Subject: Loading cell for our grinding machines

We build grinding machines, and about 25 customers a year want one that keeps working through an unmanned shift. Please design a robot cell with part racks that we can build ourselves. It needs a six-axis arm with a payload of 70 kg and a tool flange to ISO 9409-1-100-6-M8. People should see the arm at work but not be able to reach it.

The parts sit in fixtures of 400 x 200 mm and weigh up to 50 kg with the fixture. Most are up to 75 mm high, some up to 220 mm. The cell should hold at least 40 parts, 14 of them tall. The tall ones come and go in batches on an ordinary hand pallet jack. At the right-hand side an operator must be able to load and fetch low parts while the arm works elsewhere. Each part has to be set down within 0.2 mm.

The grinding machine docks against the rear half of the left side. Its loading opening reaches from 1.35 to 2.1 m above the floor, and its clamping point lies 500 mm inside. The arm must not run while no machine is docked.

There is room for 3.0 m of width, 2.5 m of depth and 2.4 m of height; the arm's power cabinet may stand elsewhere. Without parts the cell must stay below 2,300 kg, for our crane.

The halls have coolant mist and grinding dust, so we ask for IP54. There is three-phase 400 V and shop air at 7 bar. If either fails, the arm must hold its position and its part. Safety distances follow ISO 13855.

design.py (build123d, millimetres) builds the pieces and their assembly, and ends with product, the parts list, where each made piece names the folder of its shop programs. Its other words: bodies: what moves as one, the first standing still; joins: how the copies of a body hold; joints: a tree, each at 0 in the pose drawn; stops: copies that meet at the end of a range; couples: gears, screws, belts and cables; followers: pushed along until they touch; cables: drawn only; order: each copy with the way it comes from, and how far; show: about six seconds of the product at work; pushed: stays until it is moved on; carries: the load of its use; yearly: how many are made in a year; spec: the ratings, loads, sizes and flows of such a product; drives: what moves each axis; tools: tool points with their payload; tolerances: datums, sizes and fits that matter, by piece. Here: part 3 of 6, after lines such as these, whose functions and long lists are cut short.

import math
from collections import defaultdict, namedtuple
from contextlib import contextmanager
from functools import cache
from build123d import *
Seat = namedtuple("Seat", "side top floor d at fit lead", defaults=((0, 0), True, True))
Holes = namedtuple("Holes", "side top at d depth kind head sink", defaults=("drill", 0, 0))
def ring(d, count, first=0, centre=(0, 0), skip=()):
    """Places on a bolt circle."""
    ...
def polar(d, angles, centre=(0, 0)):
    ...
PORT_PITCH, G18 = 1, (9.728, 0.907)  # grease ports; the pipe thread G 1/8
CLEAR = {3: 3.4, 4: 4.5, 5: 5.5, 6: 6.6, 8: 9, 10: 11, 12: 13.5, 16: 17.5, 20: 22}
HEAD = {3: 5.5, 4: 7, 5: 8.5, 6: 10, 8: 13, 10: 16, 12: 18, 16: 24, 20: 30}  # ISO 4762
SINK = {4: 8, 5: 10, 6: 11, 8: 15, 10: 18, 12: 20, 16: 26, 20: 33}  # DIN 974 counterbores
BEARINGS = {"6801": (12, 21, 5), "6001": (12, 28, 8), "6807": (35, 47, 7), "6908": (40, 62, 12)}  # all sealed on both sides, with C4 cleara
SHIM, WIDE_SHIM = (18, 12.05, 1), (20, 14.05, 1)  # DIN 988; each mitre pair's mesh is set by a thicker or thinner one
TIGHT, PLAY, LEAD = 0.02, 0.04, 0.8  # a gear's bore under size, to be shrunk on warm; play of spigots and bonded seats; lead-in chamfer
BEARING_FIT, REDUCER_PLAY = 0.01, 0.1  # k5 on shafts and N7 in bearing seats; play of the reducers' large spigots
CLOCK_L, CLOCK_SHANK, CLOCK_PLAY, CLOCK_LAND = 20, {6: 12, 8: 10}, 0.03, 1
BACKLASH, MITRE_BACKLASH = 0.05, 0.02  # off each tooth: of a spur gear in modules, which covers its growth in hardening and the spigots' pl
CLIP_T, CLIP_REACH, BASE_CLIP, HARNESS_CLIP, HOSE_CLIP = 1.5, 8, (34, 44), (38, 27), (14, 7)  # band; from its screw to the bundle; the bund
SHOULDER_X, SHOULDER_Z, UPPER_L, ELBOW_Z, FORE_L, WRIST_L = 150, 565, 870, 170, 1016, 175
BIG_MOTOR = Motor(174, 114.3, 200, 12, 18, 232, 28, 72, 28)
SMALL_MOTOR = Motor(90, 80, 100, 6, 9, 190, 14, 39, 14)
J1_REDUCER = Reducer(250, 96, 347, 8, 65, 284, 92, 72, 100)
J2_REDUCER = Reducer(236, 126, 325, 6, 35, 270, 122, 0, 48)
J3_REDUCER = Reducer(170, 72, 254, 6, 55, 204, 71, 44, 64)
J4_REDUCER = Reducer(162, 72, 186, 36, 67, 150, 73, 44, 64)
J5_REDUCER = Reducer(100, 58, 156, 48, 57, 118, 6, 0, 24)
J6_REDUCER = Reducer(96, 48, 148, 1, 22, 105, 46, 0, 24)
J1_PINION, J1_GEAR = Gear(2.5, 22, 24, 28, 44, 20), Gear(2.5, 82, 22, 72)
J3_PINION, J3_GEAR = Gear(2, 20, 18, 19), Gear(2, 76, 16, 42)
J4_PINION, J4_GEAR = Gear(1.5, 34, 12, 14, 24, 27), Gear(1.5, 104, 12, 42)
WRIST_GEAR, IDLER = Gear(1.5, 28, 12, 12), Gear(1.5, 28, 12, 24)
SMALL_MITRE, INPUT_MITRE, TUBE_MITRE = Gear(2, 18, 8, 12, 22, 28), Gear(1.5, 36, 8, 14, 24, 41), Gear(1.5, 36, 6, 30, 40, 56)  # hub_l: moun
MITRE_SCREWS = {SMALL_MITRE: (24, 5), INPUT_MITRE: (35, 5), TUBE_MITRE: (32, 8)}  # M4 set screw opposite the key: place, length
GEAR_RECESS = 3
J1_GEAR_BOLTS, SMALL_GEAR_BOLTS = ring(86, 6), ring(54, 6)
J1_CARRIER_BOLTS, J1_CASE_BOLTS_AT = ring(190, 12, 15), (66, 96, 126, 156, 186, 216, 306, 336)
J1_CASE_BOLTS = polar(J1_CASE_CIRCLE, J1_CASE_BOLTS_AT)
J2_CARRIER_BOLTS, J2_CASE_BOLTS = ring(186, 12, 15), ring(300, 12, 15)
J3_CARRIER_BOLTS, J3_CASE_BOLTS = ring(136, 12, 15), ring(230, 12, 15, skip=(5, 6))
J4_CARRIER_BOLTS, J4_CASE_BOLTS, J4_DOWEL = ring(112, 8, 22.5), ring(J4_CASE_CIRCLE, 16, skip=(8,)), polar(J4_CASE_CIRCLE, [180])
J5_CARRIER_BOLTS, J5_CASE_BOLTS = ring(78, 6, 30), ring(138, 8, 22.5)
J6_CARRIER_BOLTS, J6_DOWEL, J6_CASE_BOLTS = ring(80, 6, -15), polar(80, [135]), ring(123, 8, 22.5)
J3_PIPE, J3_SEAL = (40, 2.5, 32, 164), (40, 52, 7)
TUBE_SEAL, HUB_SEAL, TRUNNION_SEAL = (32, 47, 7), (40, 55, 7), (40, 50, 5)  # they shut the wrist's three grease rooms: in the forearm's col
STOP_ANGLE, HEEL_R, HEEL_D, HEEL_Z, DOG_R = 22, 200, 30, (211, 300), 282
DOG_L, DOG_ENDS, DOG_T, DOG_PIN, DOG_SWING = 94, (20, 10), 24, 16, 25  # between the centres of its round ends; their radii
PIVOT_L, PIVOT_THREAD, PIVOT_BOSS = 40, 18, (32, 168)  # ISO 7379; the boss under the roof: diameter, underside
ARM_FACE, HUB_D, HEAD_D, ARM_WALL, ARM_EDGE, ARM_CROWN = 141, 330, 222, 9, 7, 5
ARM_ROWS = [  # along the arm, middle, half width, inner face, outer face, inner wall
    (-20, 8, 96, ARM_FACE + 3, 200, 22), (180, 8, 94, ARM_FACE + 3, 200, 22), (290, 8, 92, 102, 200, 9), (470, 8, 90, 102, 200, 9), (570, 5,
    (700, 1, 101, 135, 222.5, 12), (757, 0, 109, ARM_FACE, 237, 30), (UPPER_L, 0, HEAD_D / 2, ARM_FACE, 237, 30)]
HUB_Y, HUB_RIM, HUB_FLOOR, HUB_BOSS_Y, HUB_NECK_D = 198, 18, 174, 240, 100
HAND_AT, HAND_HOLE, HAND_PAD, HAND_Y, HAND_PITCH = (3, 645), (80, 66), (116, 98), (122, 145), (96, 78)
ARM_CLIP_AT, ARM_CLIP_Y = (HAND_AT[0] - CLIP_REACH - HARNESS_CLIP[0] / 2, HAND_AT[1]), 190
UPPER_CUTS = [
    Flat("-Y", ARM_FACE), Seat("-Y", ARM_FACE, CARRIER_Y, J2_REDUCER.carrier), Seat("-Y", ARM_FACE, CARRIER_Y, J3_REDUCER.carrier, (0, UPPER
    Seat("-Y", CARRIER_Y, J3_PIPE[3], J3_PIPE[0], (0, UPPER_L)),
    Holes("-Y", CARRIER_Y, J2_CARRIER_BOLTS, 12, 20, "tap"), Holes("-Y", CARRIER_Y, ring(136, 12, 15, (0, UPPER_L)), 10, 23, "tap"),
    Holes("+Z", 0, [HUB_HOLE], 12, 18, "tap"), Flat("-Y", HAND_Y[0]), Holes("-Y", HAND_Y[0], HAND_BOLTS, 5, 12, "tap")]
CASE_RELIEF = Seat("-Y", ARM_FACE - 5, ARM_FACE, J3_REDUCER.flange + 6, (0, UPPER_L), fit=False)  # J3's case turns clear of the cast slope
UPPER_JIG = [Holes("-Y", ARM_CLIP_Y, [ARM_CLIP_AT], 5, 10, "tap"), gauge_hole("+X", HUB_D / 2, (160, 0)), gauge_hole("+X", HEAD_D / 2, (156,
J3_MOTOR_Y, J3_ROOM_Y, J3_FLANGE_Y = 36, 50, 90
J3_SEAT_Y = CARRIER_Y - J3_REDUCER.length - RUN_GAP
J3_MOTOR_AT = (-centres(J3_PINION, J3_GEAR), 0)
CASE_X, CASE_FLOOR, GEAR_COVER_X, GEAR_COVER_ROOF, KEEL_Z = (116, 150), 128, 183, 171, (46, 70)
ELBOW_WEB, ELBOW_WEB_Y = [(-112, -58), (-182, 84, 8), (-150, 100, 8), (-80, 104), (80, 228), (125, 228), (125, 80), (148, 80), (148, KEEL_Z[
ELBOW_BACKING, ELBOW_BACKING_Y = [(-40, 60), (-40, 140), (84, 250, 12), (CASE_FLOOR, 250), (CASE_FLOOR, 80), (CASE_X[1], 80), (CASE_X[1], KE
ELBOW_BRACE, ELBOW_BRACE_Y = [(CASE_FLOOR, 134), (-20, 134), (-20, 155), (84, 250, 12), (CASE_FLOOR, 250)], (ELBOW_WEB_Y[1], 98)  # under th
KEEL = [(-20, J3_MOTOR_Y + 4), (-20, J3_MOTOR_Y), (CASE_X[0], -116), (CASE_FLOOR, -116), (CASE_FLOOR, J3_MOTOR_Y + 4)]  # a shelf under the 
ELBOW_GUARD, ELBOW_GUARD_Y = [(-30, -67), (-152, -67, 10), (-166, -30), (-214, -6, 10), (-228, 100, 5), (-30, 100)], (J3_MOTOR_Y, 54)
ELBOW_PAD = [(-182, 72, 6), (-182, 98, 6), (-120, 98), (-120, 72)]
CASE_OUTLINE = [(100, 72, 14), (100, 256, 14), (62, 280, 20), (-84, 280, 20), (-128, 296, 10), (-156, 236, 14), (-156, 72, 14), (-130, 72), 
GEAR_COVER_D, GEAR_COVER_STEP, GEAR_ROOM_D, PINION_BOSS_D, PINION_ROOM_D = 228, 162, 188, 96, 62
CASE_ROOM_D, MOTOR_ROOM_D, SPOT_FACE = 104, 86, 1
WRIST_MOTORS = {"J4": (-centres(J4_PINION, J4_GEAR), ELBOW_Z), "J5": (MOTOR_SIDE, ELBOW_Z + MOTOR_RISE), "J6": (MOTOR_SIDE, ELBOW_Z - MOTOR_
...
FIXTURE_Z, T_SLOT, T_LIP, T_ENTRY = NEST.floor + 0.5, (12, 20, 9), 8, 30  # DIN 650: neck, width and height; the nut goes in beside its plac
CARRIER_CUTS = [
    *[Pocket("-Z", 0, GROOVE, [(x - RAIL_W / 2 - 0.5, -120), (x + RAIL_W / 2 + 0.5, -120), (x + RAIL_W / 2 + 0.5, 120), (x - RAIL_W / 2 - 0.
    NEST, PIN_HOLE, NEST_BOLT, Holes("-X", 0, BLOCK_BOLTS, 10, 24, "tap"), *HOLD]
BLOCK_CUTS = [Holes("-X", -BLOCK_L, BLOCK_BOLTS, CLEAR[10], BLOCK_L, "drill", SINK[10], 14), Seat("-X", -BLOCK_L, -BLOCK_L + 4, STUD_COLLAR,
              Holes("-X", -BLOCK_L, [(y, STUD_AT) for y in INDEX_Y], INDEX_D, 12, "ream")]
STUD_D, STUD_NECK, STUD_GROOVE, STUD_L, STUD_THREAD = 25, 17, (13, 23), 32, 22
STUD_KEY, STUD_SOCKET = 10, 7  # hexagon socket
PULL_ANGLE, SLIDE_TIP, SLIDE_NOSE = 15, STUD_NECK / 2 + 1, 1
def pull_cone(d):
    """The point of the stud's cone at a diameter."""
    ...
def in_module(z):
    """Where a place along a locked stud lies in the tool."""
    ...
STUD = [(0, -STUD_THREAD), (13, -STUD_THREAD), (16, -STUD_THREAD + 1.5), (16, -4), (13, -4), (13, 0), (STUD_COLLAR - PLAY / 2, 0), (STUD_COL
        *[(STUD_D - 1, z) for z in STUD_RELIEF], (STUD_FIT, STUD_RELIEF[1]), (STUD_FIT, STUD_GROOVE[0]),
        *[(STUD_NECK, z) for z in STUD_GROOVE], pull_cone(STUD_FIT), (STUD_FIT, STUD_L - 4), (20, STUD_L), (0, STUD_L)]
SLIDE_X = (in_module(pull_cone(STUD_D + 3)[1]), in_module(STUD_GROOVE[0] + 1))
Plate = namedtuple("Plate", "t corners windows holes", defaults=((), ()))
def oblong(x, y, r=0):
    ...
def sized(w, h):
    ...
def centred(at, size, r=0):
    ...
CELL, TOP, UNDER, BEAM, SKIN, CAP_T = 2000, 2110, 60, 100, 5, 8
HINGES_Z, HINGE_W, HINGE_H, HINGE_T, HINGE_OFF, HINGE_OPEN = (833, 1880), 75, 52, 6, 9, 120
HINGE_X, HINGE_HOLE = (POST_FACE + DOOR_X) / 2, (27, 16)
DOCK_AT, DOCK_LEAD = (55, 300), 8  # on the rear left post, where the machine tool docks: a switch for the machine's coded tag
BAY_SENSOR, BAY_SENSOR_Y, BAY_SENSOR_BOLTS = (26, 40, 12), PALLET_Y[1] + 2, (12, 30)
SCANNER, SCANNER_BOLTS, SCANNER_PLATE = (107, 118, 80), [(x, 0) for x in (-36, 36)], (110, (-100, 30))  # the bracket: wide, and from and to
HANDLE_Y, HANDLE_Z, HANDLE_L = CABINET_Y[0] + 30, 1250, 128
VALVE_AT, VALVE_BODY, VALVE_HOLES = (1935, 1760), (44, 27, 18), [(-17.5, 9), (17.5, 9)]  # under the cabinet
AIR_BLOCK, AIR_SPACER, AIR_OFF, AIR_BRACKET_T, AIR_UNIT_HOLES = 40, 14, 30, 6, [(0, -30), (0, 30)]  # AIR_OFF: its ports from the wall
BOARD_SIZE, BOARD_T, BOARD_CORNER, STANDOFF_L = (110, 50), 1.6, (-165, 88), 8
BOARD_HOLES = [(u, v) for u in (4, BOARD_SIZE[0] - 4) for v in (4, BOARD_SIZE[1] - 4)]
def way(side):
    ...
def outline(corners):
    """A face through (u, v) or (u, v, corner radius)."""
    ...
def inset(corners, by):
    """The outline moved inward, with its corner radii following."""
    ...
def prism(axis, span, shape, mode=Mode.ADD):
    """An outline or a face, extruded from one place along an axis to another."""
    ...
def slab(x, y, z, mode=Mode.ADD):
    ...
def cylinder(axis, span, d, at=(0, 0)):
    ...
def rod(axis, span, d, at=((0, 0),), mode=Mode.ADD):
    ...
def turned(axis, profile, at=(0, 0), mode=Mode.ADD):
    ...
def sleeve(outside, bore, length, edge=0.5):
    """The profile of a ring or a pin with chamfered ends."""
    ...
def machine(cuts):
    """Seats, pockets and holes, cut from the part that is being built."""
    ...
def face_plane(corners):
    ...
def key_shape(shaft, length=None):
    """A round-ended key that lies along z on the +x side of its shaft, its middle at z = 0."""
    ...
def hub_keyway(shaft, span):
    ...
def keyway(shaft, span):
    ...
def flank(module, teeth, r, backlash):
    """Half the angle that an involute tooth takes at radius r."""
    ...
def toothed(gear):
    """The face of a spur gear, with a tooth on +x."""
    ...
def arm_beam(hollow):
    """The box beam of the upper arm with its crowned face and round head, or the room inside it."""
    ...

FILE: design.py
@cache
def upper_arm_casting():
    with BuildPart() as boss:
        turned("Y", [(0, HUB_FLOOR - 2), (HUB_D - 2 * HUB_RIM + 8, HUB_FLOOR - 2), (HUB_D - 2 * HUB_RIM + 8, HUB_BOSS_Y, 6), (0, HUB_BOSS_Y)])
        split(bisect_by=Plane.XY, keep=Keep.BOTTOM)
        rod("Y", (HUB_FLOOR, HUB_BOSS_Y + 1), HUB_NECK_D)
    with BuildPart() as part:
        turned("Y", [(0, ARM_FACE), (HUB_D, ARM_FACE), (HUB_D - 4, HUB_Y, 6), (HUB_D - 2 * HUB_RIM, HUB_Y, 5), (HUB_D - 2 * HUB_RIM - 8, HUB_FLOOR, 6), (0, HUB_FLOOR)])
        add(arm_beam(False))
        add(boss.part)
        prism("Y", HAND_Y, centred(HAND_AT, HAND_PAD, 10))
        add(arm_beam(True), mode=Mode.SUBTRACT)
        prism("Y", (HAND_Y[0], HAND_Y[1] + 5), centred(HAND_AT, HAND_HOLE, 28), Mode.SUBTRACT)
        rod("Y", (ARM_CLIP_Y, ARM_CLIP_Y + 13), 18, [ARM_CLIP_AT])
        prism("Y", (HUB_FLOOR, HUB_BOSS_Y - ARM_WALL), [(-112, -12, 8), (-100, -84, 30), (0, -136, 60), (100, -84, 30), (112, -12, 8)], Mode.SUBTRACT)
        rod("Y", (HUB_FLOOR, HUB_BOSS_Y + 1), HUB_NECK_D - 2 * ARM_WALL, mode=Mode.SUBTRACT)
        bore, floor = J3_PIPE[0] - 2 * J3_PIPE[1], ARM_FACE + ARM_ROWS[-1][-1]
        turned("Y", [(0, ARM_FACE), (bore, ARM_FACE), (bore, floor, 6), (bore + 20, floor), (bore + 20, floor + 4), (0, floor + 4)], (0, UPPER_L), Mode.SUBTRACT)  # a rounded mouth for the harness
    return part.part

@cache
def make_upper_arm():
    with BuildPart() as part:
        add(upper_arm_casting())
        machine([*UPPER_CUTS, CASE_RELIEF, *UPPER_JIG])
    return part.part


@cache
def elbow_casting():
    with BuildPart() as part:
        rod("Y", (J3_MOTOR_Y, J3_FLANGE_Y), J3_REDUCER.flange)
        prism("Y", ELBOW_WEB_Y, ELBOW_WEB)
        prism("Y", ELBOW_BACKING_Y, ELBOW_BACKING)
        prism("Y", ELBOW_BRACE_Y, ELBOW_BRACE)
        prism("Z", KEEL_Z, KEEL)
        slab((ELBOW_CLIP_AT[0] - 10, ELBOW_CLIP_AT[0] + 10), (-8, J3_MOTOR_Y), (ELBOW_CLIP_Z, ELBOW_CLIP_Z + 15))
        prism("Y", ELBOW_GUARD_Y, ELBOW_GUARD)
        prism("Y", (ELBOW_GUARD_Y[1], J3_FLANGE_Y), ELBOW_PAD)
        prism("X", CASE_X, CASE_OUTLINE)
        for y, z in HOOD_BOLTS:  # lugs for the cover
            slab((CASE_X[0] - 24, CASE_X[0] + 4), sorted((y, y - math.copysign(6 if y < 0 else 18, y))), (z - 10, z + 10))
        for y in PRY_SLOTS_Y:
            slab((CASE_FLOOR, CASE_X[1]), (y - PRY_SLOT[0] / 2, y + PRY_SLOT[0] / 2), PRY_SLOT[1], Mode.SUBTRACT)
        # gear rooms
        rod("Y", (J3_ROOM_Y, J3_FLANGE_Y), 164, mode=Mode.SUBTRACT)
        rod("Y", (J3_MOTOR_Y, J3_SEAT_Y), 52, [J3_MOTOR_AT], Mode.SUBTRACT)
        rod("Y", (J3_MOTOR_Y, J3_ROOM_Y), J3_PIPE[0] + 4, mode=Mode.SUBTRACT)
        rod("X", (CASE_FLOOR, CASE_X[1]), CASE_ROOM_D, [J4_AXIS], Mode.SUBTRACT)
        rod("X", (CASE_FLOOR, CASE_X[1]), MOTOR_ROOM_D, WRIST_MOTORS.values(), Mode.SUBTRACT)
    return part.part


def hood_holes():
    return [Holes("-Y" if y < 0 else "+Y", y, [(CASE_X[0] - 14, z)], 5, 6 if y < 0 else 10, "tap") for y, z in HOOD_BOLTS]


@cache
def make_elbow():
    with BuildPart() as part:
        add(elbow_casting())
        machine(ELBOW_CUTS + ELBOW_JIG + hood_holes())
    return part.part


@cache
def gear_cover_casting():
    with BuildPart() as part:
        prism("X", (CASE_X[1], GEAR_COVER_STEP), CASE_OUTLINE)
        turned("X", [(0, CASE_X[1]), (COVER_EAR_D, CASE_X[1]), (COVER_EAR_D, COVER_EAR_X, 3), (0, COVER_EAR_X)], COVER_EAR)
        turned("X", [(0, CASE_X[1]), (GEAR_COVER_D, CASE_X[1]), (GEAR_COVER_D, GEAR_COVER_X, 7), (0, GEAR_COVER_X)], J4_AXIS)
        turned("X", [(0, CASE_X[1]), (PINION_BOSS_D, CASE_X[1]), (PINION_BOSS_D - 2, GEAR_COVER_X - 2, 6), (0, GEAR_COVER_X - 2)], WRIST_MOTORS["J4"])
        rod("X", (CASE_X[1], GEAR_COVER_ROOF), GEAR_ROOM_D, [J4_AXIS], Mode.SUBTRACT)
        rod("X", (CASE_X[1], GEAR_COVER_ROOF), PINION_ROOM_D, [WRIST_MOTORS["J4"]], Mode.SUBTRACT)
    return part.part


@cache
def make_gear_cover():
    with BuildPart() as part:
        add(gear_cover_casting())
        machine(GEAR_COVER_CUTS + GEAR_COVER_JIG)
    return part.part


def hood_body(wall):
    """The elbow cover as one solid with rounded edges, or with a wall the room inside it."""
    far, bodies = HOOD_FAR + HOOD_EDGE, []
    for shape, near, facets in ((HOOD_HUMP, HUMP_NEAR, HUMP_FACETS), (HOOD_WEDGE, HOOD_NEAR, ()), (HOOD_TAIL, HOOD_NEAR, ())):
        with BuildPart() as body:
            prism("Y", (far, near - HOOD_EDGE), inset(shape, HOOD_EDGE))
            for corners in facets:
                split(bisect_by=face_plane(corners).offset(-HOOD_EDGE), keep=Keep.BOTTOM)
            offset(amount=HOOD_EDGE - wall, kind=Kind.ARC)
        bodies.append(body.part)
    return bodies[0] + bodies[1:]


@cache
def make_elbow_cover():
    with BuildPart() as part:
        add(hood_body(0))
        add(hood_body(HOOD_WALL), mode=Mode.SUBTRACT)
        slab((-300, CASE_X[0] - 1), (-200, 200), (HOOD_HEM + 30, 400), Mode.INTERSECT)
        prism("Y", (J3_MOTOR_Y - 2, HOOD_NEAR), HOOD_RIM, Mode.SUBTRACT)
        rod("Y", (J3_MOTOR_Y - 2, HOOD_NEAR), J3_REDUCER.flange + 6, mode=Mode.SUBTRACT)
        for y, z in HOOD_BOLTS:
            rod("Y", (y, y + math.copysign(3, y)), 14, [(CASE_X[0] - 14, z)])
            rod("Y", (y, y + math.copysign(5, y)), CLEAR[5], [(CASE_X[0] - 14, z)], Mode.SUBTRACT)
    return part.part


@cache
def forearm_casting():
    with BuildPart() as part:
        turned("X", FOREARM)
        for at in LUGS:
            turned("Z", [(0, 40), (LUG_D + 3, 40), (LUG_D, LUG_TOP, 2), (0, LUG_TOP)], at)
        for x in LUGS_X:
            slab((x - LUG_RIB / 2, x + LUG_RIB / 2), (-LUG_Y, LUG_Y), (40, LUG_TOP - 2))
        turned("X", FOREARM_ROOM, mode=Mode.SUBTRACT)
    return part.part


@cache
def make_forearm():
    with BuildPart() as part:
        add(forearm_casting())
        machine([*FOREARM_CUTS, LUG_HOLES, CLIP_HOLES, FOREARM_GAUGE])
    return part.part


@cache
def wrist_casting():
    with BuildPart() as part:
        turned("X", [(0, SPIGOT_X), (WRIST_SPIGOT - PLAY - 1, SPIGOT_X), (WRIST_SPIGOT - PLAY, SPIGOT_X + 0.5), (WRIST_SPIGOT - PLAY, NECK_X), (NECK_FLANGE_D, NECK_X), (NECK_FLANGE_D, NECK_X + NECK_FLANGE), (NECK_D, NECK_X + NECK_FLANGE), (NECK_D, -10), (0, -10)])
        turned("Y", [(0, DISC_Y), (DISC_D, DISC_Y), (DISC_D, BARREL_Y[0], 3), (BARREL_D, BARREL_Y[0], 5), (BARREL_D, BARREL_Y[1]), (0, BARREL_Y[1])])
        rod("Z", (-WRIST_PAD_Z, WRIST_PAD_Z), WRIST_PAD_D, [WRIST_PAD_AT])
        turned("Y", [(0, DISC_Y), (62, DISC_Y), (62, CARTRIDGE_Y[0] - 1, 4), (35, CARTRIDGE_Y[0] - 1), (35, BARREL_Y[1]), (0, BARREL_Y[1])], mode=Mode.SUBTRACT)
        rod("X", (SPIGOT_X, -12), 58.5, mode=Mode.SUBTRACT)
        mark = Rot(0, MARK_ANGLE, 0) * Pos(0, MARK_Y, BARREL_D / 2 - 2)
        extrude(mark * outline(centred((0, 0), MARK_SIZE, 1.9)), amount=3, dir=toward(mark), mode=Mode.SUBTRACT)
    return part.part


@cache
def make_wrist_body():
    with BuildPart() as part:
        add(wrist_casting())
        machine([*WRIST_CUTS, *WRIST_JIG, TRUNNION_SCREW])
    return part.part


@cache
def swing_casting():
    with BuildPart() as part:
        turned("Y", [(0, SWING_RING_Y[0]), (J5_REDUCER.flange, SWING_RING_Y[0]), (J5_REDUCER.flange, SWING_RING_Y[1], 3), (0, SWING_RING_Y[1])])
        turned("X", SWING_CONE)
        prism("Y", BRIDGE_Y, SWING_BRIDGE)
        prism("Y", CHEEK_Y, SHIELD)
        turned("Y", [(0, -2), (53, -2, 8), (53, CHEEK_Y[0] + 1), (0, CHEEK_Y[0] + 1)], (CROSS_X, 0))
        prism("Y", (CHEEK_Y[1], SIDE_COVER_Y), inset(SHIELD, -1), Mode.SUBTRACT)
        # rooms for the mitre pair and the trunnion
        rod("Y", (6, CHEEK_Y[1]), 35, [(CROSS_X, 0)], Mode.SUBTRACT)
        rod("Y", (6, CARTRIDGE_Y[0] - 1), MITRE_ROOM_D - 1, [(CROSS_X, 0)], Mode.SUBTRACT)
        rod("X", (CROSS_X - 2, J6_FLANGE_X), MITRE_ROOM_D, mode=Mode.SUBTRACT)
        rod("Y", CHEEK_Y, 42, mode=Mode.SUBTRACT)
    return part.part


@cache
def make_swing_housing():
    with BuildPart() as part:
        add(swing_casting())
        machine(SWING_CUTS + SWING_JIG)
    return part.part


@cache
def make_side_cover():
    with BuildPart() as part:
        prism("Y", (CHEEK_Y[1], SIDE_COVER_Y), SHIELD)
        fillet(part.edges().group_by(Axis.Y)[-1], 3)
        machine(SIDE_COVER_CUTS)
    return part.part


@cache
def make_j5_cap():
    with BuildPart() as part:
        turned("Z", J5_CAP)
        machine(J5_CAP_CUTS)
    return part.part


# ======================================================================== arm: gears, shafts, tool

GEAR_BOLTS = {J1_GEAR: (J1_GEAR_BOLTS, 6, J1_REDUCER.sleeve), J3_GEAR: (SMALL_GEAR_BOLTS, 5, J3_REDUCER.sleeve), J4_GEAR: (SMALL_GEAR_BOLTS, 5, J4_REDUCER.sleeve)}
RECESSES = {**{gear: (sleeve_d, GEAR_RECESS) for gear, (_, _, sleeve_d) in GEAR_BOLTS.items()}, IDLER: (BEARINGS["6001"][1] - TIGHT, BEARINGS["6001"][2])}  # diameter, depth


def gear_blank(gear):
    """The turned profile: a hub from z = 0 with the rim above it, or a disc recessed for a reducer's sleeve or a bearing."""
    tip, top, mouth, seat = gear.module * (gear.teeth + 2), gear.hub_l + gear.width, gear.bore + 1, gear_seat(gear)
    hub = [(gear.hub_d - 1, 0), (gear.hub_d, 0.5), (gear.hub_d, gear.hub_l)] if gear.hub_l else []
    rim = [(tip, gear.hub_l), (tip, top), (mouth, top)]
    if gear in RECESSES:
        return [*rim, (gear.bore, top - 0.5), (gear.bore, RECESSES[gear][1]), (seat, RECESSES[gear][1]), (seat, 0.5), (seat + 1, 0)]
    return [*hub, *rim, (seat, top - 0.5), (seat, 0.5), (mouth, 0)]


def gear_seat(gear):
    """The ground diameter that centres it."""
    return RECESSES[gear][0] if gear in RECESSES else gear.bore - TIGHT


def gear_cuts(gear):
    if gear not in GEAR_BOLTS:
        return []
    at, size, _ = GEAR_BOLTS[gear]
    return [Holes("+Z", gear.width, at, CLEAR[size], gear.width, "drill", SINK[size] - (size == 5), size + 0.5)]


@cache
def make_gear(gear):
    top, blank = gear.hub_l + gear.width, gear_blank(gear)
    with BuildPart() as part:
        prism("Z", (gear.hub_l, top), toothed(gear))
        if gear.hub_l:
            turned("Z", [(0, 0), *blank[:3], (0, gear.hub_l)])
        turned("Z", [(0, top), *blank[3 * bool(gear.hub_l) + 2:], (0, 0)], mode=Mode.SUBTRACT)
        if gear not in RECESSES:
            keyway(gear.bore, (0, top))
        machine(gear_cuts(gear))
    return part.part


def mitre_cuts(gear):
    at, length = MITRE_SCREWS[gear]
    return [Holes("-X", -gear.bore / 2 - length, [(0, at)], 4, length + 0.5, "tap")]


@cache
def make_mitre(gear):
    """A stock mitre gear with its apex at the origin and its hub toward +z."""
    pitch, m, lean = gear.module * gear.teeth / 2, gear.module, math.sqrt(0.5)
    back, teeth = pitch / lean, gear.teeth / lean
    rays = []
    for k in range(gear.teeth):
        for side, rises in ((-1, (-1.25, 0, 1)), (1, (1, 0, -1.25))):
            for rise in rises:
                rays.append((360 * k / gear.teeth + math.degrees(side * flank(m, teeth, back + max(rise, -0.6) * m, MITRE_BACKLASH) / lean), (pitch + rise * m * lean) / (pitch - rise * m * lean)))
    crown, heel, root = pitch - m * lean, pitch + 1.25 * m * lean, rays[0][1]
    toe = crown * (1 - gear.width / back)
    with BuildPart() as part:
        add(Solid.make_loft([Wire.make_polygon([(*polar(2 * z * (root + tall * (slope - root)), [angle])[0], z) for angle, slope in rays]) for z, tall in ((toe, 1), (crown, 1), (heel, 0.1))], ruled=True))
        lead = 2 if gear is TUBE_MITRE else 0.3
        turned("Z", [(0, heel), (gear.hub_d, heel), (gear.hub_d, gear.hub_l - lead), (gear.hub_d - lead, gear.hub_l), (0, gear.hub_l)])
        if gear is TUBE_MITRE:  # shoulder for its bearing; behind that a seal runs on the hub
            rod("Z", (heel, -MITRE_BEARING_X), gear.bore + 2 * MITRE_SCREWS[gear][1])
        machine(mitre_cuts(gear))
        add([cylinder("Z", (0, gear.hub_l), gear.bore), hub_keyway(gear.bore, (0, gear.hub_l))], mode=Mode.SUBTRACT)
    return part.part


def stepped(body, length, ends):
    """The profile of a shaft that is stepped down toward both ends."""
    sides = []
    for steps in ends:
        sides.append([(0, 0), (steps[0][0] - 1, 0), (steps[0][0], 0.5)])
        for (d, to), (larger, _) in zip(steps, [*steps[1:], (body, 0)]):
            sides[-1] += [(d, to), (larger, to)]
    return [*sides[0], *[(d, length - z) for d, z in reversed(sides[1])]]


def keyed_shaft(d, profile, keys, bore=0):
    with BuildPart() as part:
        turned("Z", profile)
        if bore:
            rod("Z", (0, profile[-1][1]), bore, mode=Mode.SUBTRACT)
        add([Pos(0, 0, z) * key_shape(d) for z in keys], mode=Mode.SUBTRACT)
    return part.part


TUBE_SEATS = [Seat(side, top, top + down * BEARINGS["6801"][2], BEARINGS["6801"][1] - BEARING_FIT, fit=False) for side, top, down in (("-Z", 0, 1), ("+Z", TUBE_L, -1))]


@cache
def make_drive_tube():
    with BuildPart() as part:
        add(keyed_shaft(TUBE_D, stepped(TUBE_BODY, TUBE_L, TUBE_STEPS), TUBE_KEYS, TUBE_BORE))
        machine(TUBE_SEATS)
    return part.part


@cache
def make_inner_shaft():
    return keyed_shaft(SHAFT_D, stepped(SHAFT_BODY, SHAFT_L, SHAFT_STEPS), SHAFT_KEYS)


@cache
def make_cross_shaft():
    return keyed_shaft(SHAFT_D, sleeve(SHAFT_D + BEARING_FIT, 0, CROSS_Y[1] - CROSS_Y[0]), CROSS_KEYS)


def cartridge_profile(*outside):
    """From the outside's steps, with a bearing seat in each end."""
    seat, wide, start, end = BEARINGS["6001"][1] - BEARING_FIT, BEARINGS["6001"][2], CARTRIDGE_Y[0], outside[-1][1]
    floor = CARTRIDGE_Y[1] - wide
    return [(outside[0][0] - 1, start), *outside, (seat + 1, end), (seat, end - 0.5), (seat, floor), (seat - 4, floor), (seat - 4, start + wide), (seat, start + wide), (seat, start + 0.5), (seat + 1, start)]


def trunnion_profile():
    d, (flange, (under, top)), (start, end) = CARTRIDGE_D + BEARING_FIT, TRUNNION_FLANGE, CARTRIDGE_Y
    return cartridge_profile((d, start + 0.5), (d, under), (flange, under), (flange, top), (d, top), (d, end - 1), (d - 1, end))


def flanged_profile():
    (flange, thick), (start, end) = CARTRIDGE_FLANGE, CARTRIDGE_Y
    return cartridge_profile((CARTRIDGE_D + BEARING_FIT, start + 0.5), (CARTRIDGE_D + BEARING_FIT, end), (flange, end), (flange, end + thick))


def spacer_profile():
    *outside, _, _, foot, mouth = pipe_profile(SPACER)
    seat, floor = HUB_SEAL[1], SPACER_L - HUB_SEAL[2] - 1
    return [*outside, (seat + 1, SPACER_L), (seat, SPACER_L - 0.5), (seat, floor), (foot[0], floor), foot, mouth]


def grooved(profile, *grooves):
    """Each groove by its root's diameter and its span."""
    with BuildPart() as part:
        turned("Z", profile)
        for d, span in grooves:
            turned("Z", oblong((d, 2 * d), span), mode=Mode.SUBTRACT)
    return part.part


@cache
def make_trunnion():
    return grooved(trunnion_profile(), TRUNNION_GROOVE, *TRUNNION_RELIEFS)


@cache
def make_idler_pin():
    return grooved(IDLER_PIN, IDLER_RELIEF)


@cache
def make_spacer():
    return grooved(spacer_profile(), SPACER_GROOVE)


@cache
def make_cartridge():
    with BuildPart() as part:
        turned("Z", flanged_profile())
        machine(CARTRIDGE_CUTS)
    return part.part


def pipe_profile(pipe, lead=(1, 0.5)):
    """lead: the cone at its far end, off the diameter and long."""
    d, wall, start, end = pipe
    ring_profile = sleeve(d - PLAY, d - 2 * wall, end - start)
    return [*ring_profile[:2], (d - PLAY, end - start - lead[1]), (d - PLAY - lead[0], end - start), *ring_profile[4:]]


HEEL = sleeve(HEEL_D + 2 * TIGHT, 0, HEEL_Z[1] - HEEL_Z[0], 1)
FLANGE = [(J6_REDUCER.carrier - 40, 0), (FLANGE_D - 2, 0), (FLANGE_D, 1), (FLANGE_D, FLANGE_T - 8), (FLANGE_RIM - PLAY, FLANGE_T - 8), (FLANGE_RIM - PLAY, FLANGE_T - 1), (FLANGE_RIM - 2, FLANGE_T),
          (FLANGE_PILOT + 1, FLANGE_T), (FLANGE_PILOT, FLANGE_T - 0.5), (FLANGE_PILOT, FLANGE_T - 7), (J6_REDUCER.carrier - 40, FLANGE_T - 7)]


@cache
def make_turned(*profile):
    with BuildPart() as part:
        turned("Z", profile)
    return part.part


@cache
def make_tool_flange():
    with BuildPart() as part:
        turned("Z", FLANGE)
        machine(FLANGE_CUTS)
    return part.part


@cache
def make_adapter():
    (rear, front), (under, top) = ADAPTER_X, ADAPTER_Z
    with BuildPart() as part:
        prism("Y", (-ADAPTER_W / 2, ADAPTER_W / 2), [(rear, under), (front, under), (front, top), (ADAPTER_RAMP[1], top), (ADAPTER_RAMP[0], 0), (rear, 0)])
        rod("Z", (0, PILOT_H), FLANGE_PILOT - PLAY)
        machine(ADAPTER_CUTS)
    return part.part


@cache
def make_carrier():
    with BuildPart() as part:
        slab((0, CARRIER_L), (-CARRIER_W / 2, CARRIER_W / 2), (0, CARRIER_T))
        machine(CARRIER_CUTS)
        turned("Z", [(0, GROOVE), (PIN_HOLE.d + 2 * PIN_LEAD, GROOVE), (PIN_HOLE.d, GROOVE + PIN_LEAD), (0, GROOVE + PIN_LEAD)], PIN_HOLE.at[0], Mode.SUBTRACT)
    return part.part

@cache
def make_coupling_block():
    with BuildPart() as part:
        prism("X", (-BLOCK_L, 0), oblong((-BLOCK_W / 2, BLOCK_W / 2), (CARRIER_T - BLOCK_H, CARRIER_T), 4))
        machine(BLOCK_CUTS)
    return part.part


@cache
def make_coupling_stud():
    with BuildPart() as part:
        turned("Z", STUD)
        prism("Z", (STUD_L - STUD_SOCKET, STUD_L), ring(STUD_KEY / math.cos(math.pi / 6), 6), Mode.SUBTRACT)
        rod("Z", (STUD_L - STUD_SOCKET - 1, STUD_L), STUD_KEY, mode=Mode.SUBTRACT)
    return part.part


@cache
def make_workpiece(height):
    """The room that a part takes on its fixture, whose foot is clamped in the carrier's nest."""
    (neck, wide, high), x, lip = T_SLOT, CARRIER_L / 2, FIXTURE_Z + T_LIP
    with BuildPart() as part:
        prism("Z", (FIXTURE_Z, CARRIER_T), inset(NEST.corners, 0.2))
        slab((0, CARRIER_L), (-CARRIER_W / 2, CARRIER_W / 2), (CARRIER_T, CARRIER_T + height))
        for width, span in ((neck, (FIXTURE_Z, lip)), (wide, (lip, lip + high))):
            slab((x - wide / 2, x + T_ENTRY), (-width / 2, width / 2), span, Mode.SUBTRACT)
        prism("Z", (FIXTURE_Z, lip + high), centred((x + T_ENTRY, 0), (wide, wide)), Mode.SUBTRACT)
    return part.part


@cache
def make_t_nut():
    """Its shoulders lie on z = 0."""
    with BuildPart() as part:
        prism("Z", (0, 7), centred((0, 0), (18, 18)))
        prism("Z", (-7, 0), centred((0, 0), (18, T_SLOT[0] - 0.4)))
        rod("Z", (-7, 7), 10, mode=Mode.SUBTRACT)
    return part.part


# ======================================================================== bought: motors and reducers

def motor_stack(motor):
    """Where the windings, the brake and the encoder end, behind the flange."""
    return -round(0.62 * motor.length), -round(0.84 * motor.length), -motor.length


def motor_seal(motor):
    """Bore and cord of the O-ring on the spigot's root."""
    return round(motor.spigot) + 1, 2


def motor_section(motor, less):
    half, cut = motor.flange / 2, less
    return [(x * a, y * b) for x, y, order in ((1, 1, 1), (-1, 1, -1), (-1, -1, 1), (1, -1, -1)) for a, b in ((half, half - cut), (half - cut, half))[::order]]


@cache
def make_stator(motor):
    windings, corner = motor_stack(motor)[0], motor.flange - (motor.circle / 2 - SINK[motor.screw] / 2) * math.sqrt(2)
    with BuildPart() as part:
        prism("Z", (-motor.plate, 0), motor_section(motor, 0.07 * motor.flange))
        prism("Z", (windings, -motor.plate), motor_section(motor, corner))
        turned("Z", [(0, 0), (motor.spigot - PLAY, 0), (motor.spigot - PLAY, 3.5), (motor.spigot - 2, 4.5), (0, 4.5)])
        rod("Z", (windings + 8, -motor.plate - 4), 0.55 * motor.flange + 1, mode=Mode.SUBTRACT)
        rod("Z", (windings, 5), motor.shaft + 4.2, mode=Mode.SUBTRACT)
        bore, cord = motor_seal(motor)
        turned("Z", [(bore - 0.6, 0), (bore + 2 * cord + 0.8, 0), (bore + 2 * cord + 0.8, -0.8 * cord), (bore - 0.6, -0.8 * cord)], mode=Mode.SUBTRACT)
        rod("Z", (-motor.plate, 0), CLEAR[motor.screw], ring(motor.circle, 4, 45), Mode.SUBTRACT)
    return part.part


@cache
def make_rotor(motor):
    windings, brake, end = motor_stack(motor)
    journal, drum, disc = motor.shaft + 4, 0.55 * motor.flange, (windings + brake) / 2
    with BuildPart() as part:
        turned("Z", [(0, brake - 10), (journal, brake - 10), (journal, disc - 3), (drum, disc - 3), (drum, disc + 3), (journal, disc + 3), (journal, windings + 8.1), (drum, windings + 8.1), (drum, -motor.plate - 4.1),
                     (journal, -motor.plate - 4.1), (journal, motor.shoulder), (motor.shaft + BEARING_FIT, motor.shoulder), (motor.shaft + BEARING_FIT, motor.reach - 0.5), (motor.shaft - 1, motor.reach), (0, motor.reach)])
        add(Pos(0, 0, (motor.shoulder + motor.reach) / 2) * key_shape(motor.shaft, motor.reach - motor.shoulder - 3))
    return part.part


def motor_plugs(motor):
    """The plug for power and brake, and the encoder's: where each ends, and the way it faces."""
    windings, brake, end = motor_stack(motor)
    if motor is SMALL_MOTOR:
        return (Vector(0.39 * motor.flange, 0, brake - 8), way("-Z")), (Vector(-0.18 * motor.flange, 0, end), way("-Z"))
    return (Vector(motor.flange / 2 + 8, 0, (windings + brake) / 2), way("+X")), (Vector(0.29 * motor.flange + 8, 0, brake - 12), way("+X"))


def plug(end, facing, d):
    add(Solid.make_cylinder(d / 2, 12, Plane(end, z_dir=-facing)))


@cache
def make_brake(motor):
    windings, brake, _ = motor_stack(motor)
    disc = (windings + brake) / 2
    with BuildPart() as part:
        rod("Z", (brake, windings), min(motor.circle - SINK[motor.screw] - 2, motor.flange))
        plug(*motor_plugs(motor)[0], 14 if motor is SMALL_MOTOR else 26)
        rod("Z", (disc - 3.2, disc + 3.2), 0.55 * motor.flange + 2, mode=Mode.SUBTRACT)
        rod("Z", (brake, windings), motor.shaft + 6, mode=Mode.SUBTRACT)
    return part.part


@cache
def make_encoder(motor):
    _, brake, end = motor_stack(motor)
    d = 0.58 * motor.flange
    with BuildPart() as part:
        turned("Z", [(motor.shaft + 6, brake), (d, brake), (d - 3, end + 4, 4), (0, end + 4), (0, brake - 12), (motor.shaft + 6, brake - 12)])
        plug(*motor_plugs(motor)[1], 11)
    return part.part


# Each reducer stands on its carrier's mounting face, z = 0. Bolt holes: (places, size, tapped or "drill").
REDUCER_BOLTS = {
    J1_REDUCER: ((J1_CARRIER_BOLTS, 12, "drill"), (J1_CASE_BOLTS, 16, "tap")),
    J2_REDUCER: ((J2_CARRIER_BOLTS, 12, "drill"), (J2_CASE_BOLTS, 12, "tap")),
    J3_REDUCER: ((J3_CARRIER_BOLTS, 10, "drill"), (J3_CASE_BOLTS, 10, "tap")),
    J4_REDUCER: ((J4_CARRIER_BOLTS, 8, "drill"), (J4_CASE_BOLTS, 6, "tap")),
    J5_REDUCER: ((J5_CARRIER_BOLTS, 8, "drill"), (J5_CASE_BOLTS, 6, "drill")),
    J6_REDUCER: ((J6_CARRIER_BOLTS, 6, "tap"), (J6_CASE_BOLTS, 6, "drill"))}
INPUT_COLLAR, INPUT_KEYS = (22, 30), {J5_REDUCER: -10.5, J6_REDUCER: 58}
SLEEVE_END = {J1_REDUCER: 104, J2_REDUCER: 129, J3_REDUCER: 78, J4_REDUCER: COLLAR_X - GEAR_X["J4"] - J4_GEAR.width + GEAR_RECESS}


def reducer_cuts(unit):
    """Bolt holes of the carrier, the case and the input sleeve."""
    (at, size, kind), (case_at, case_size, case_kind) = REDUCER_BOLTS[unit]
    thick = unit.flange_to - unit.flange_from
    carrier = Holes("-Z", 0, at, size, 2 * size + 2, "tap") if kind == "tap" else Holes("+Z", unit.length, at, CLEAR[size], unit.length, "drill", SINK[size], size + 1)
    if case_kind == "tap":
        case = Holes("+Z", unit.flange_to, case_at, case_size, min(thick, 2 * case_size + 4), "tap")
    else:
        case = Holes("-Z", unit.flange_from, case_at, CLEAR[case_size], thick, "drill", *((SINK[case_size], case_size + 1) if thick > 15 else (0, 0)))
    gear = [Holes("+Z", SLEEVE_END[unit], *((J1_GEAR_BOLTS, 6) if unit is J1_REDUCER else (SMALL_GEAR_BOLTS, 5)), 14, "tap")] if unit.bore else []
    return [carrier, *[Holes("-Z", 0, J6_DOWEL, 6, 9, "ream")] * (unit is J6_REDUCER)], [case, *[Holes("+Z", unit.flange_to, J4_DOWEL, 6, 9, "ream")] * (unit is J4_REDUCER)], gear


def reducer_waist(unit):
    """The carrier's diameter inside the case, and the main bearing's band round it."""
    d = min(unit.carrier, unit.spigot - 14) - REDUCER_PLAY
    middle = (min(unit.flange_from, unit.spigot_to) + min(unit.length, max(unit.flange_to, unit.spigot_to))) / 2
    return d, middle - 8, middle + 8


@cache
def make_reducer_carrier(unit):
    d, low, high = reducer_waist(unit)
    with BuildPart() as part:
        turned("Z", [(0, 0), (unit.carrier - 1, 0), (unit.carrier - REDUCER_PLAY, 0.5), (unit.carrier - REDUCER_PLAY, unit.flange_from - 0.5 if unit is J4_REDUCER else 0.9), (0, unit.flange_from - 0.5 if unit is J4_REDUCER else 0.9)])
        turned("Z", [(0, 0.5), (d, 0.5), (d, low), (d + 6, low), (d + 6, high), (d, high), (d, unit.length), (0, unit.length)])
        if unit in (J4_REDUCER, J6_REDUCER):  # pilot for the forearm or the tool flange
            rod("Z", (-3.5, 0), (COLLAR_PILOT if unit is J4_REDUCER else FLANGE[0][0]) - PLAY)
        start = 2 if unit is J5_REDUCER else 12
        rod("Z", (start, unit.length - 6 * (unit is J5_REDUCER)), unit.sleeve + 0.1, mode=Mode.SUBTRACT)
        rod("Z", (INPUT_COLLAR[0] - 0.05, INPUT_COLLAR[1] + 0.05), unit.sleeve + 8.1, mode=Mode.SUBTRACT)
        if unit.bore or unit is J5_REDUCER:
            rod("Z", (-4, start), unit.bore or WIDE_SHIM[0], mode=Mode.SUBTRACT)
        machine(reducer_cuts(unit)[0])
    return part.part


@cache
def make_reducer_case(unit):
    d, low, high = reducer_waist(unit)
    with BuildPart() as part:
        if unit is J4_REDUCER:  # the collar flares to its flange
            turned("Z", [(0, unit.flange_from), (unit.carrier, unit.flange_from), (unit.flange, unit.flange_from + 12, 8), (unit.flange, unit.flange_to), (0, unit.flange_to)])
        else:
            turned("Z", [(0, unit.flange_from), (unit.flange, unit.flange_from, 2), (unit.flange, unit.flange_to), (0, unit.flange_to)])
        start = unit.flange_to if unit.spigot_to > unit.flange_to else unit.flange_from
        end = unit.spigot_to - math.copysign(1, unit.spigot_to - start)
        turned("Z", [(0, start), (unit.spigot - REDUCER_PLAY, start), (unit.spigot - REDUCER_PLAY, end), (unit.spigot - 2, unit.spigot_to), (0, unit.spigot_to)])
        rod("Z", (-1, unit.length + 5), d + 0.1, mode=Mode.SUBTRACT)
        rod("Z", (low - 0.05, high + 0.05), d + 6.1, mode=Mode.SUBTRACT)
        machine(reducer_cuts(unit)[1])
    return part.part


@cache
def make_reducer_input(unit):
    with BuildPart() as part:
        if unit is J5_REDUCER:
            rod("Z", (2.05, unit.length - 6.05), unit.sleeve)
            rod("Z", (INPUT_MITRE.hub_l + WIDE_SHIM[2] + J5_FACE, 3), WIDE_SHIM[0] - 1)  # shoulder for the mitre gear's shim
            rod("Z", (-19, 3), INPUT_MITRE.bore + BEARING_FIT)
            add(Pos(0, 0, INPUT_KEYS[unit]) * key_shape(INPUT_MITRE.bore), mode=Mode.SUBTRACT)
        elif unit is J6_REDUCER:
            rod("Z", (12.05, J6_FACE - CROSS_X - SMALL_MITRE.hub_l - SHIM[2]), unit.sleeve)
            rod("Z", (unit.length, unit.length + 17), SHAFT_D + BEARING_FIT)
            add(Pos(0, 0, INPUT_KEYS[unit]) * key_shape(SHAFT_D), mode=Mode.SUBTRACT)
        else:
            turned("Z", [(p[0], p[1] + 12.05) for p in sleeve(unit.sleeve - PLAY, unit.bore, SLEEVE_END[unit] - 12.05)])
        turned("Z", [(d, z + INPUT_COLLAR[0]) for d, z in sleeve(unit.sleeve + 8, unit.bore and unit.bore + 2, INPUT_COLLAR[1] - INPUT_COLLAR[0])])
        if unit is J2_REDUCER:
            span = (SLEEVE_END[unit] - 48, SLEEVE_END[unit])
            rod("Z", span, BIG_MOTOR.shaft + PLAY, mode=Mode.SUBTRACT)
            keyway(BIG_MOTOR.shaft, span)
        machine(reducer_cuts(unit)[2])
    return part.part


@cache
def make_coupling_module():
    """Zero-point module: springs lock the stud, 6 bar frees it."""
    with BuildPart() as part:
        prism("X", (ADAPTER_X[1] - MODULE_L, ADAPTER_X[1]), inset(ADAPTER_CUTS[0].corners, PLAY))
        bore = (0, -30), (STUD_D, -30), (STUD_D, -MODULE_MOUTH), (STUD_D + 2 * MODULE_MOUTH, 0), (0, 0)  # its mouth catches a stud that is 5.5 off
        turned("X", [(d, ADAPTER_X[1] + x) for d, x in bore], (0, STUD_Z), Mode.SUBTRACT)
        slab((SLIDE_X[0] - PLAY, SLIDE_X[1] + PLAY), (0, SLIDE_END + SLIDE_STROKE), (STUD_Z - SLIDE_W / 2 - PLAY, STUD_Z + SLIDE_W / 2 + PLAY), Mode.SUBTRACT)
        # One tapered pin clocks the carrier; it is flatted toward the stud, so that the two don't bind.
        turned("X", [(d, ADAPTER_X[1] + x) for d, x in ((0, 0), (INDEX_D - PLAY, 0), (INDEX_D - PLAY, 4), (INDEX_D - 4, 9), (0, 9))], (INDEX_Y[0], STUD_Z))
        for hand in (-1, 1):
            slab((ADAPTER_X[1], ADAPTER_X[1] + 9), sorted(INDEX_Y[0] + hand * dy for dy in (2.5, INDEX_D)), (STUD_Z - INDEX_D, STUD_Z + INDEX_D), Mode.SUBTRACT)
        machine(module_cuts())
    return part.part


@cache
def make_coupling_slide():
    (rear, front), nose = SLIDE_X, in_module(STUD_GROOVE[1])
    with BuildPart() as part:
        prism("Z", (STUD_Z - SLIDE_W / 2, STUD_Z + SLIDE_W / 2), [(front, SLIDE_TIP), (front, SLIDE_END), (rear, SLIDE_END), (rear, SLIDE_TIP + SLIDE_NOSE + nose - rear - 0.5), (nose + SLIDE_NOSE - 0.5, SLIDE_TIP)])
        cone = pull_cone(STUD_NECK), pull_cone(STUD_D + 4)
        turned("X", [(d, in_module(z)) for d, z in (*cone, (STUD_NECK, cone[1][1]))], (0, STUD_Z), Mode.SUBTRACT)
    return part.part


def module_cuts():
    return [*[Holes(side, turn * (MODULE_W / 2 - PLAY), MODULE_BOLTS, 6, 14, "tap") for side, turn in (("+Y", 1), ("-Y", -1))], Holes("-Y", PLAY - MODULE_W / 2, TOOL_PORTS[:1], 5, 6, "tap")]


# ======================================================================== bought: small parts

@cache
def make_cap_screw(d, length):
    with BuildPart() as part:
        turned("Z", [(0, -length), (0.8 * d, -length), (d, 0.1 * d - length), (d, 0), (HEAD[d], 0), (HEAD[d], 0.9 * d), (HEAD[d] - 0.2 * d, d), (0, d)])
        prism("Z", (0.45 * d, d), ring(0.92 * d, 6), Mode.SUBTRACT)
    return part.part


@cache
def make_set_screw(d, length):
    with BuildPart() as part:
        turned("Z", [(0, -length), (0.76 * d, -length), (d, 0.12 * d - length), (d, 0), (0, 0)])
        prism("Z", (-0.5 * d, 0), ring(0.58 * d, 6), Mode.SUBTRACT)
    return part.part


@cache
def make_clip(w, h):
    """A band round a bundle w x h, with its foot toward -x; the screw is on the z axis."""
    loop = oblong((CLIP_REACH, CLIP_REACH + w), (CLIP_T, CLIP_T + h), 0.4 * min(w, h))
    with BuildPart() as part:
        prism("Y", (-6, 6), inset(loop, -CLIP_T))
        slab((-6, CLIP_REACH + w / 2), (-6, 6), (0, CLIP_T))
        prism("Y", (-6, 6), loop, Mode.SUBTRACT)
        rod("Z", (0, CLIP_T), CLEAR[5], mode=Mode.SUBTRACT)
    return part.part


@cache
def make_button_screw(d, length):
    with BuildPart() as part:
        turned("Z", [(0, -length), (d, -length), (d, 0), (1.75 * d, 0), (1.75 * d, 0.1 * d), (1.4 * d, 0.38 * d), (0.85 * d, 0.55 * d), (0, 0.55 * d)])
        prism("Z", (0.2 * d, d), ring(0.72 * d, 6), Mode.SUBTRACT)
    return part.part


@cache
def make_bearing_ring(size, outer):
    bore, outside, wide = BEARINGS[size]
    race, balls, land = (bore + share * (outside - bore) for share in (0.32, 0.42, 0.7))
    with BuildPart() as part:
        turned("Z", sleeve(outside, race + 0.2, wide, 0.3) if outer else sleeve(race, bore, wide, 0.3))
        if outer:
            rod("Z", (0.3 * wide - 0.05, 0.7 * wide + 0.05), balls + 0.2, mode=Mode.SUBTRACT)
            for span in ((0, 0.2), (wide - 0.2, wide)):  # the seals lie back from the rings' faces
                rod("Z", span, land, mode=Mode.SUBTRACT)
        else:
            turned("Z", [(race - 1, 0.3 * wide), (balls, 0.3 * wide), (balls, 0.7 * wide), (race - 1, 0.7 * wide)])
    return part.part


@cache
def make_key(shaft):
    with BuildPart() as part:
        add(key_shape(shaft))
    return part.part


@cache
def make_lip_seal(shaft, outside, wide, grip=0):
    with BuildPart() as part:
        turned("Z", [(shaft + 2, 0), (outside + grip, 0), (outside + grip, wide), (outside - 3, wide), (outside - 3, 2), (shaft + 4, 2), (shaft + 4, wide - 1), (shaft - PLAY, wide - 1), (shaft - PLAY, wide - 3)])
    return part.part


@cache
def make_o_ring(bore, cord):
    with BuildPart() as part:
        Torus((bore + cord) / 2, cord / 2)
    return part.part


@cache
def make_shoulder_screw():
    with BuildPart() as part:
        turned("Z", [(0, -PIVOT_THREAD), (10, -PIVOT_THREAD), (12, 1 - PIVOT_THREAD), (12, 0), (DOG_PIN - TIGHT, 0), (DOG_PIN - TIGHT, PIVOT_L), (24, PIVOT_L), (24, PIVOT_L + 9), (22, PIVOT_L + 10), (0, PIVOT_L + 10)])
        prism("Z", (PIVOT_L + 3.4, PIVOT_L + 10), ring(9.2, 6), Mode.SUBTRACT)
    return part.part


@cache
def make_nipple():
    with BuildPart() as part:
        turned("Z", [(0, -5.5), (6, -5.5), (6, 0), (6.4, 3), (4.6, 5), (6.5, 7.5), (4.6, 10.5), (0, 10.5)])
        prism("Z", (0, 3), ring(8, 6))
    return part.part


# ======================================================================== cell

def remembered(make):
    """cache, for sizes that hold lists."""
    shapes = {}
    return lambda sizes: shapes.get(repr(sizes)) or shapes.setdefault(repr(sizes), make(sizes))


def plate_holes(piece):
    """A plate's or a web's holes run through its thickness."""
    return [h if h.depth else h._replace(top=piece.t, depth=piece.t) for h in piece.holes]


@remembered
def make_bar(bar):
    flip = (lambda corners: [(v, u) for u, v in corners]) if bar.axis == "Y" else list
    t = bar.wall
    with BuildPart() as part:
        if bar.angle:
            prism(bar.axis, (0, bar.length), flip([(0, 0), (bar.w, 0), (bar.w, t), (t, t), (t, bar.h), (0, bar.h)]))
        else:
            u, v = flip([(bar.w, bar.h)])[0]
            prism(bar.axis, (0, bar.length), oblong((0, u), (0, v), 1.5 * t))
            if t:
                prism(bar.axis, (0, bar.length), oblong((t, u - t), (t, v - t), 0.5 * t), Mode.SUBTRACT)
        machine(bar.holes)
    return part.part


@remembered
def make_plate(plate):
    with BuildPart() as part:
        prism("Z", (0, plate.t), Face(outline(plate.corners).outer_wire(), [outline(w).outer_wire() for w in plate.windows]))
        machine(plate_holes(plate))
    return part.part


def web_corners(channel):
    """The flat of the web, between its bends; mitred where the two sides are set back differently."""
    r, (_, left, right, _) = 2 * channel.t, channel.ends
    right -= r * bool(right)
    return [(r, left), (channel.web - r, right), (channel.web - r, channel.length - right), (r, channel.length - left)]


def bend_section(t):
    r = 2 * t
    return outline([(0, 0, r), (r, 0), (r, t), (t, t, t), (t, r), (0, r)])


@remembered
def make_angle(angle):
    with BuildPart() as part:
        add(make_plate(Plate(angle.t, angle.corners, angle.windows)))
        prism("Y", (0, angle.length), bend_section(angle.t))
        slab((0, angle.t), (0, angle.length), (2 * angle.t, angle.leg))
        machine(plate_holes(angle))
    return part.part


@remembered
def make_channel(channel):
    """Folded on an inside radius of one thickness."""
    t, r, w = channel.t, 2 * channel.t, channel.web
    spans = [(back, channel.length - back) for back in channel.ends]
    bend = bend_section(t)
    with BuildPart() as part:
        prism("Z", (0, t), Face(outline(web_corners(channel)).outer_wire(), [outline(c).outer_wire() for c in channel.windows]))
        prism("Y", spans[1], bend)
        prism("Y", spans[2], bend.mirror(Plane.YZ.offset(w / 2)))
        slab((0, t), spans[0], (r, channel.left))
        slab((w - t, w), spans[3], (r, channel.right))
        machine(plate_holes(channel))
    return part.part


@cache
def make_board():
    with BuildPart() as part:
        prism("Z", (0, BOARD_T), sized(*BOARD_SIZE))
        rod("Z", (0, BOARD_T), 3.2, BOARD_HOLES, Mode.SUBTRACT)
    return part.part


# ======================================================================== bought: cell

@cache
def make_hinge_leaf(fixed):
    """Its pin is the z axis, and the leaf lies on y = HINGE_OFF: the fixed one toward -x, with the pin and a nose that stops the door."""
    hand, half, knuckle = -1 if fixed else 1, HINGE_H / 2, HINGE_H / 4
    with BuildPart() as part:
        prism("Y", (HINGE_OFF - HINGE_T, HINGE_OFF), oblong(sorted((hand * 7.2, hand * HINGE_W / 2)), (-half, half), 2))
        for span in ((-half, -knuckle), (knuckle, half)) if fixed else ((0.1 - knuckle, knuckle - 0.1),):
            rod("Z", span, 14)
            slab(sorted((0, hand * 10)), (HINGE_OFF - HINGE_T, 6.9), span)
        if fixed:
            rod("Z", (-half, half), 6)
            rod("Z", (half, half + 5), 14)
            prism("Z", (half + 0.5, half + 5), Rot(0, 0, -HINGE_OPEN) * outline([(0, -5), (14, 4), (14, HINGE_OFF), (5, HINGE_OFF), (0, 4)]))
        else:
            rod("Z", (-half, half), 6.1, mode=Mode.SUBTRACT)
        for z in (-HINGE_HOLE[1], HINGE_HOLE[1]):
            turned("Y", [(0, HINGE_OFF - HINGE_T), (11.2, HINGE_OFF - HINGE_T), (5.5, HINGE_OFF - HINGE_T + 2.85), (5.5, HINGE_OFF), (0, HINGE_OFF)], (hand * HINGE_HOLE[0], z), Mode.SUBTRACT)
    return part.part


@cache
def make_countersunk_screw(d, length):
    with BuildPart() as part:
        turned("Z", [(0, -length), (d, -length), (d, -0.62 * d), (2.24 * d, 0), (0, 0)])
        prism("Z", (-0.4 * d, 0), ring(0.7 * d, 6), Mode.SUBTRACT)
    return part.part


@cache
def make_nut(d, flats, high):
    with BuildPart() as part:
        prism("Z", (0, high), ring(flats / math.cos(math.pi / 6), 6))
        rod("Z", (0, high), d, mode=Mode.SUBTRACT)
    return part.part


@cache
def make_lock_nut():
    with BuildPart() as part:
        add(make_nut(6, 10, 5.2))
        turned("Z", [(6, 5.2), (9.4, 5.2), (9.4, 6.3), (8, 7), (6, 7)])
    return part.part


@cache
def make_standoff():
    with BuildPart() as part:
        prism("Z", (0, STANDOFF_L), ring(6.3, 6))
        rod("Z", (-6, 0), 3)
        rod("Z", (2, STANDOFF_L), 3, mode=Mode.SUBTRACT)
    return part.part


FOOT_NUT = (16, 24, 14.8)
FOOT = [(0, 0), (80, 0), (80, 8, 2), (34, 20), (22, 20), (22, 30), (16, 30), (16, 100), (0, 100)]
LAMP = [(0, -8), (16, -8), (16, 0), (46, 0), (46, 14), (50, 14), (50, 30, 3), (0, 30)]
STOP_BUTTON = [(0, -13), (22, -13), (22, 0), (29.5, 0), (29.5, 11), (18, 11), (18, 20), (40, 20), (40, 39, 9), (0, 39)]
PUSH_BUTTON = [*STOP_BUTTON[:5], (23, 11), (23, 10), (22.5, 10), (22.5, 11), (0, 11)]
STOP_RING = [(22, -SKIN - 6), (29, -SKIN - 6), (29, -SKIN), (22, -SKIN)]
AIR_FITTING = [(6, -12), (14, -12), (14, 0), (19, 0), (19, 6), (13, 6), (13, 18), (6, 18)]
PANEL_STUD, WASHER = [(0, 0), (12, 0), (12, 1), (6, 1), (6, 15.5), (5, 16), (0, 16)], sleeve(25, 4.3, 1.5, 0.2)
GLAND = [(22, -12), (32, -12), (32, 0), (40, 0), (40, 5), (34, 5), (34, 14), (38, 14), (38, 26, 4), (22, 26)]  # its insert has a hole for each lead
CABLE_BUSH = [(5.6, -SKIN - 2), (DOCK_LEAD - 1, -SKIN - 2), (DOCK_LEAD + 0.1, -SKIN), (DOCK_LEAD + 0.1, 0), (11, 0), (11, 1.5), (5.6, 1.5)]
GREASE_PLUG = [(0, -8), (7, -8), (8, -7.5), (8, 0), (4.6, 0), (4.6, -4), (0, -4)]
TOOL_FITTING = [(2.5, -4), (5, -4), (5, 0), (10, 0), (10, 17), (6, 17), (6, 3), (2.5, 3)]
VALVE_FITTING = [(4, -6), (G18[0], -6), (G18[0], 0), (13, 0), (13, 5), (11.8, 5), (11.8, 19), (6, 19), (6, 2), (4, 2)]
SILENCER = [(0, -6), (G18[0], -6), (G18[0], 0), (12, 0), (12, 4), (10, 4), (8, 18), (0, 18)]
VALVE_CUTS = [Holes("+Y", VALVE_BODY[1] / 2, [(0, VALVE_BODY[2] / 2)], G18[0], 8), Holes("-Y", -VALVE_BODY[1] / 2, [(x, VALVE_BODY[2] / 2) for x in (-8, 8)], G18[0], 8)]  # outlet; supply and exhaust
VALVE_LEAD = (68, 27.5, VALVE_BODY[2] / 2)
AIR_UNIT_CUTS = [Holes(side, hand * (AIR_BLOCK + AIR_SPACER / 2), [(0, AIR_OFF)], G18[0], 8) for side, hand in (("-X", -1), ("+X", 1))]  # inlet, outlet
HANDLE_CUTS = [Holes("-Z", 0, [(0, hand * HANDLE_L / 2) for hand in (-1, 1)], 5, 10, "tap")]
SCANNER_CUTS = [Holes("-Z", 0, SCANNER_BOLTS, 5, 9, "tap")]


@cache
def make_valve():
    """The spool runs along x, with the coil and its plug toward +x."""
    long, tall, thick = VALVE_BODY
    with BuildPart() as part:
        slab((-long / 2 - 5, long / 2 + 12), (-tall / 2, tall / 2), (0, thick))
        prism("Z", (0.5, thick - 0.5), oblong((long / 2 + 12, long / 2 + 38), (-tall / 2, 38.5), 1))
        rod("X", (long / 2 + 38, VALVE_LEAD[0]), 13, [VALVE_LEAD[1:]])
        rod("Z", (0, thick), 3.3, VALVE_HOLES, Mode.SUBTRACT)
        machine(VALVE_CUTS)
    return part.part


@cache
def make_air_unit():
    """The air runs along x, through the shut-off valve and then the filter regulator, whose bowl hangs toward -y."""
    half, middle = AIR_BLOCK / 2, (AIR_BLOCK + AIR_SPACER) / 2
    with BuildPart() as part:
        prism("Z", (0, AIR_BRACKET_T), centred((0, 0), (AIR_SPACER, 74), 3))
        prism("Z", (0, AIR_OFF), centred((0, 0), (AIR_SPACER, 30)))
        prism("X", (-middle - half, middle + half), centred((0, AIR_OFF), (AIR_BLOCK, AIR_BLOCK), 3))
        turned("Y", [(0, -88), (32, -88, 10), (32, 0), (28, 0), (28, 66, 3), (0, 66)], (middle, AIR_OFF))
        rod("Y", (half, 34), 30, [(-middle, AIR_OFF)])
        prism("Y", (34, 54), centred((-middle, AIR_OFF), (28, 8), 3))
        rod("Z", (0, AIR_OFF + half), 8, [(-middle, 44)], Mode.SUBTRACT)  # for a padlock
        rod("Z", (0, AIR_BRACKET_T), CLEAR[5], AIR_UNIT_HOLES, Mode.SUBTRACT)
        machine(AIR_UNIT_CUTS)
    return part.part


@cache
def make_handle():
    half, post, high = HANDLE_L / 2, 6, 45
    with BuildPart() as part:
        prism("X", (-post, post), [(-half - post, 0), (post - half, 0), (post - half, high - 10, 10), (half - post, high - 10, 10), (half - post, 0), (half + post, 0), (half + post, high, 20), (-half - post, high, 20)])
        machine(HANDLE_CUTS)
    return part.part


@cache
def make_scanner():
    """It looks along +y, through the cone between its foot and its cap."""
    w, deep, high = SCANNER
    with BuildPart() as part:
        prism("Z", (0, 40), [(-w / 2, -deep / 2, 6), (w / 2, -deep / 2, 6), (w / 2, deep / 2, 50), (-w / 2, deep / 2, 50)])
        turned("Z", [(0, 40), (66, 40), (84, high - 8), (86, high - 8), (86, high, 3), (0, high)], (0, 8))
        machine(SCANNER_CUTS)
    return part.part


@cache
def make_bay_sensor():
    w, long, high = BAY_SENSOR
    with BuildPart() as part:
        prism("Z", (0, high), oblong((-w / 2, w / 2), (0, long), 2))
        rod("Z", (0, high), CLEAR[4], [(0, y) for y in BAY_SENSOR_BOLTS], Mode.SUBTRACT)
    return part.part


def diamond(d, land, flats):
    """Relieves the pin that is being built, so that it bears only on two lands along x."""
    prism("Z", (-20, 20), centred((0, 0), (2 * d, flats)), Mode.INTERSECT)
    prism("Z", (-20, 20), ring(math.sqrt(d ** 2 - land ** 2) + land, 4), Mode.INTERSECT)


@cache
def make_diamond_pin(d):
    """Its round shank lies below z = 0, its head above."""
    head, shank = d - CLOCK_PLAY, CLOCK_SHANK[d]
    with BuildPart() as part:
        turned("Z", [(0, 0), (head, 0), *sleeve(head, 0, CLOCK_L - shank)[2:-1]])
        diamond(head, CLOCK_LAND, 0.75 * d)
        turned("Z", [(0, -shank), (d - 1, -shank), (d + TIGHT, 0.5 - shank), (d + TIGHT, 0), (0, 0)])
    return part.part
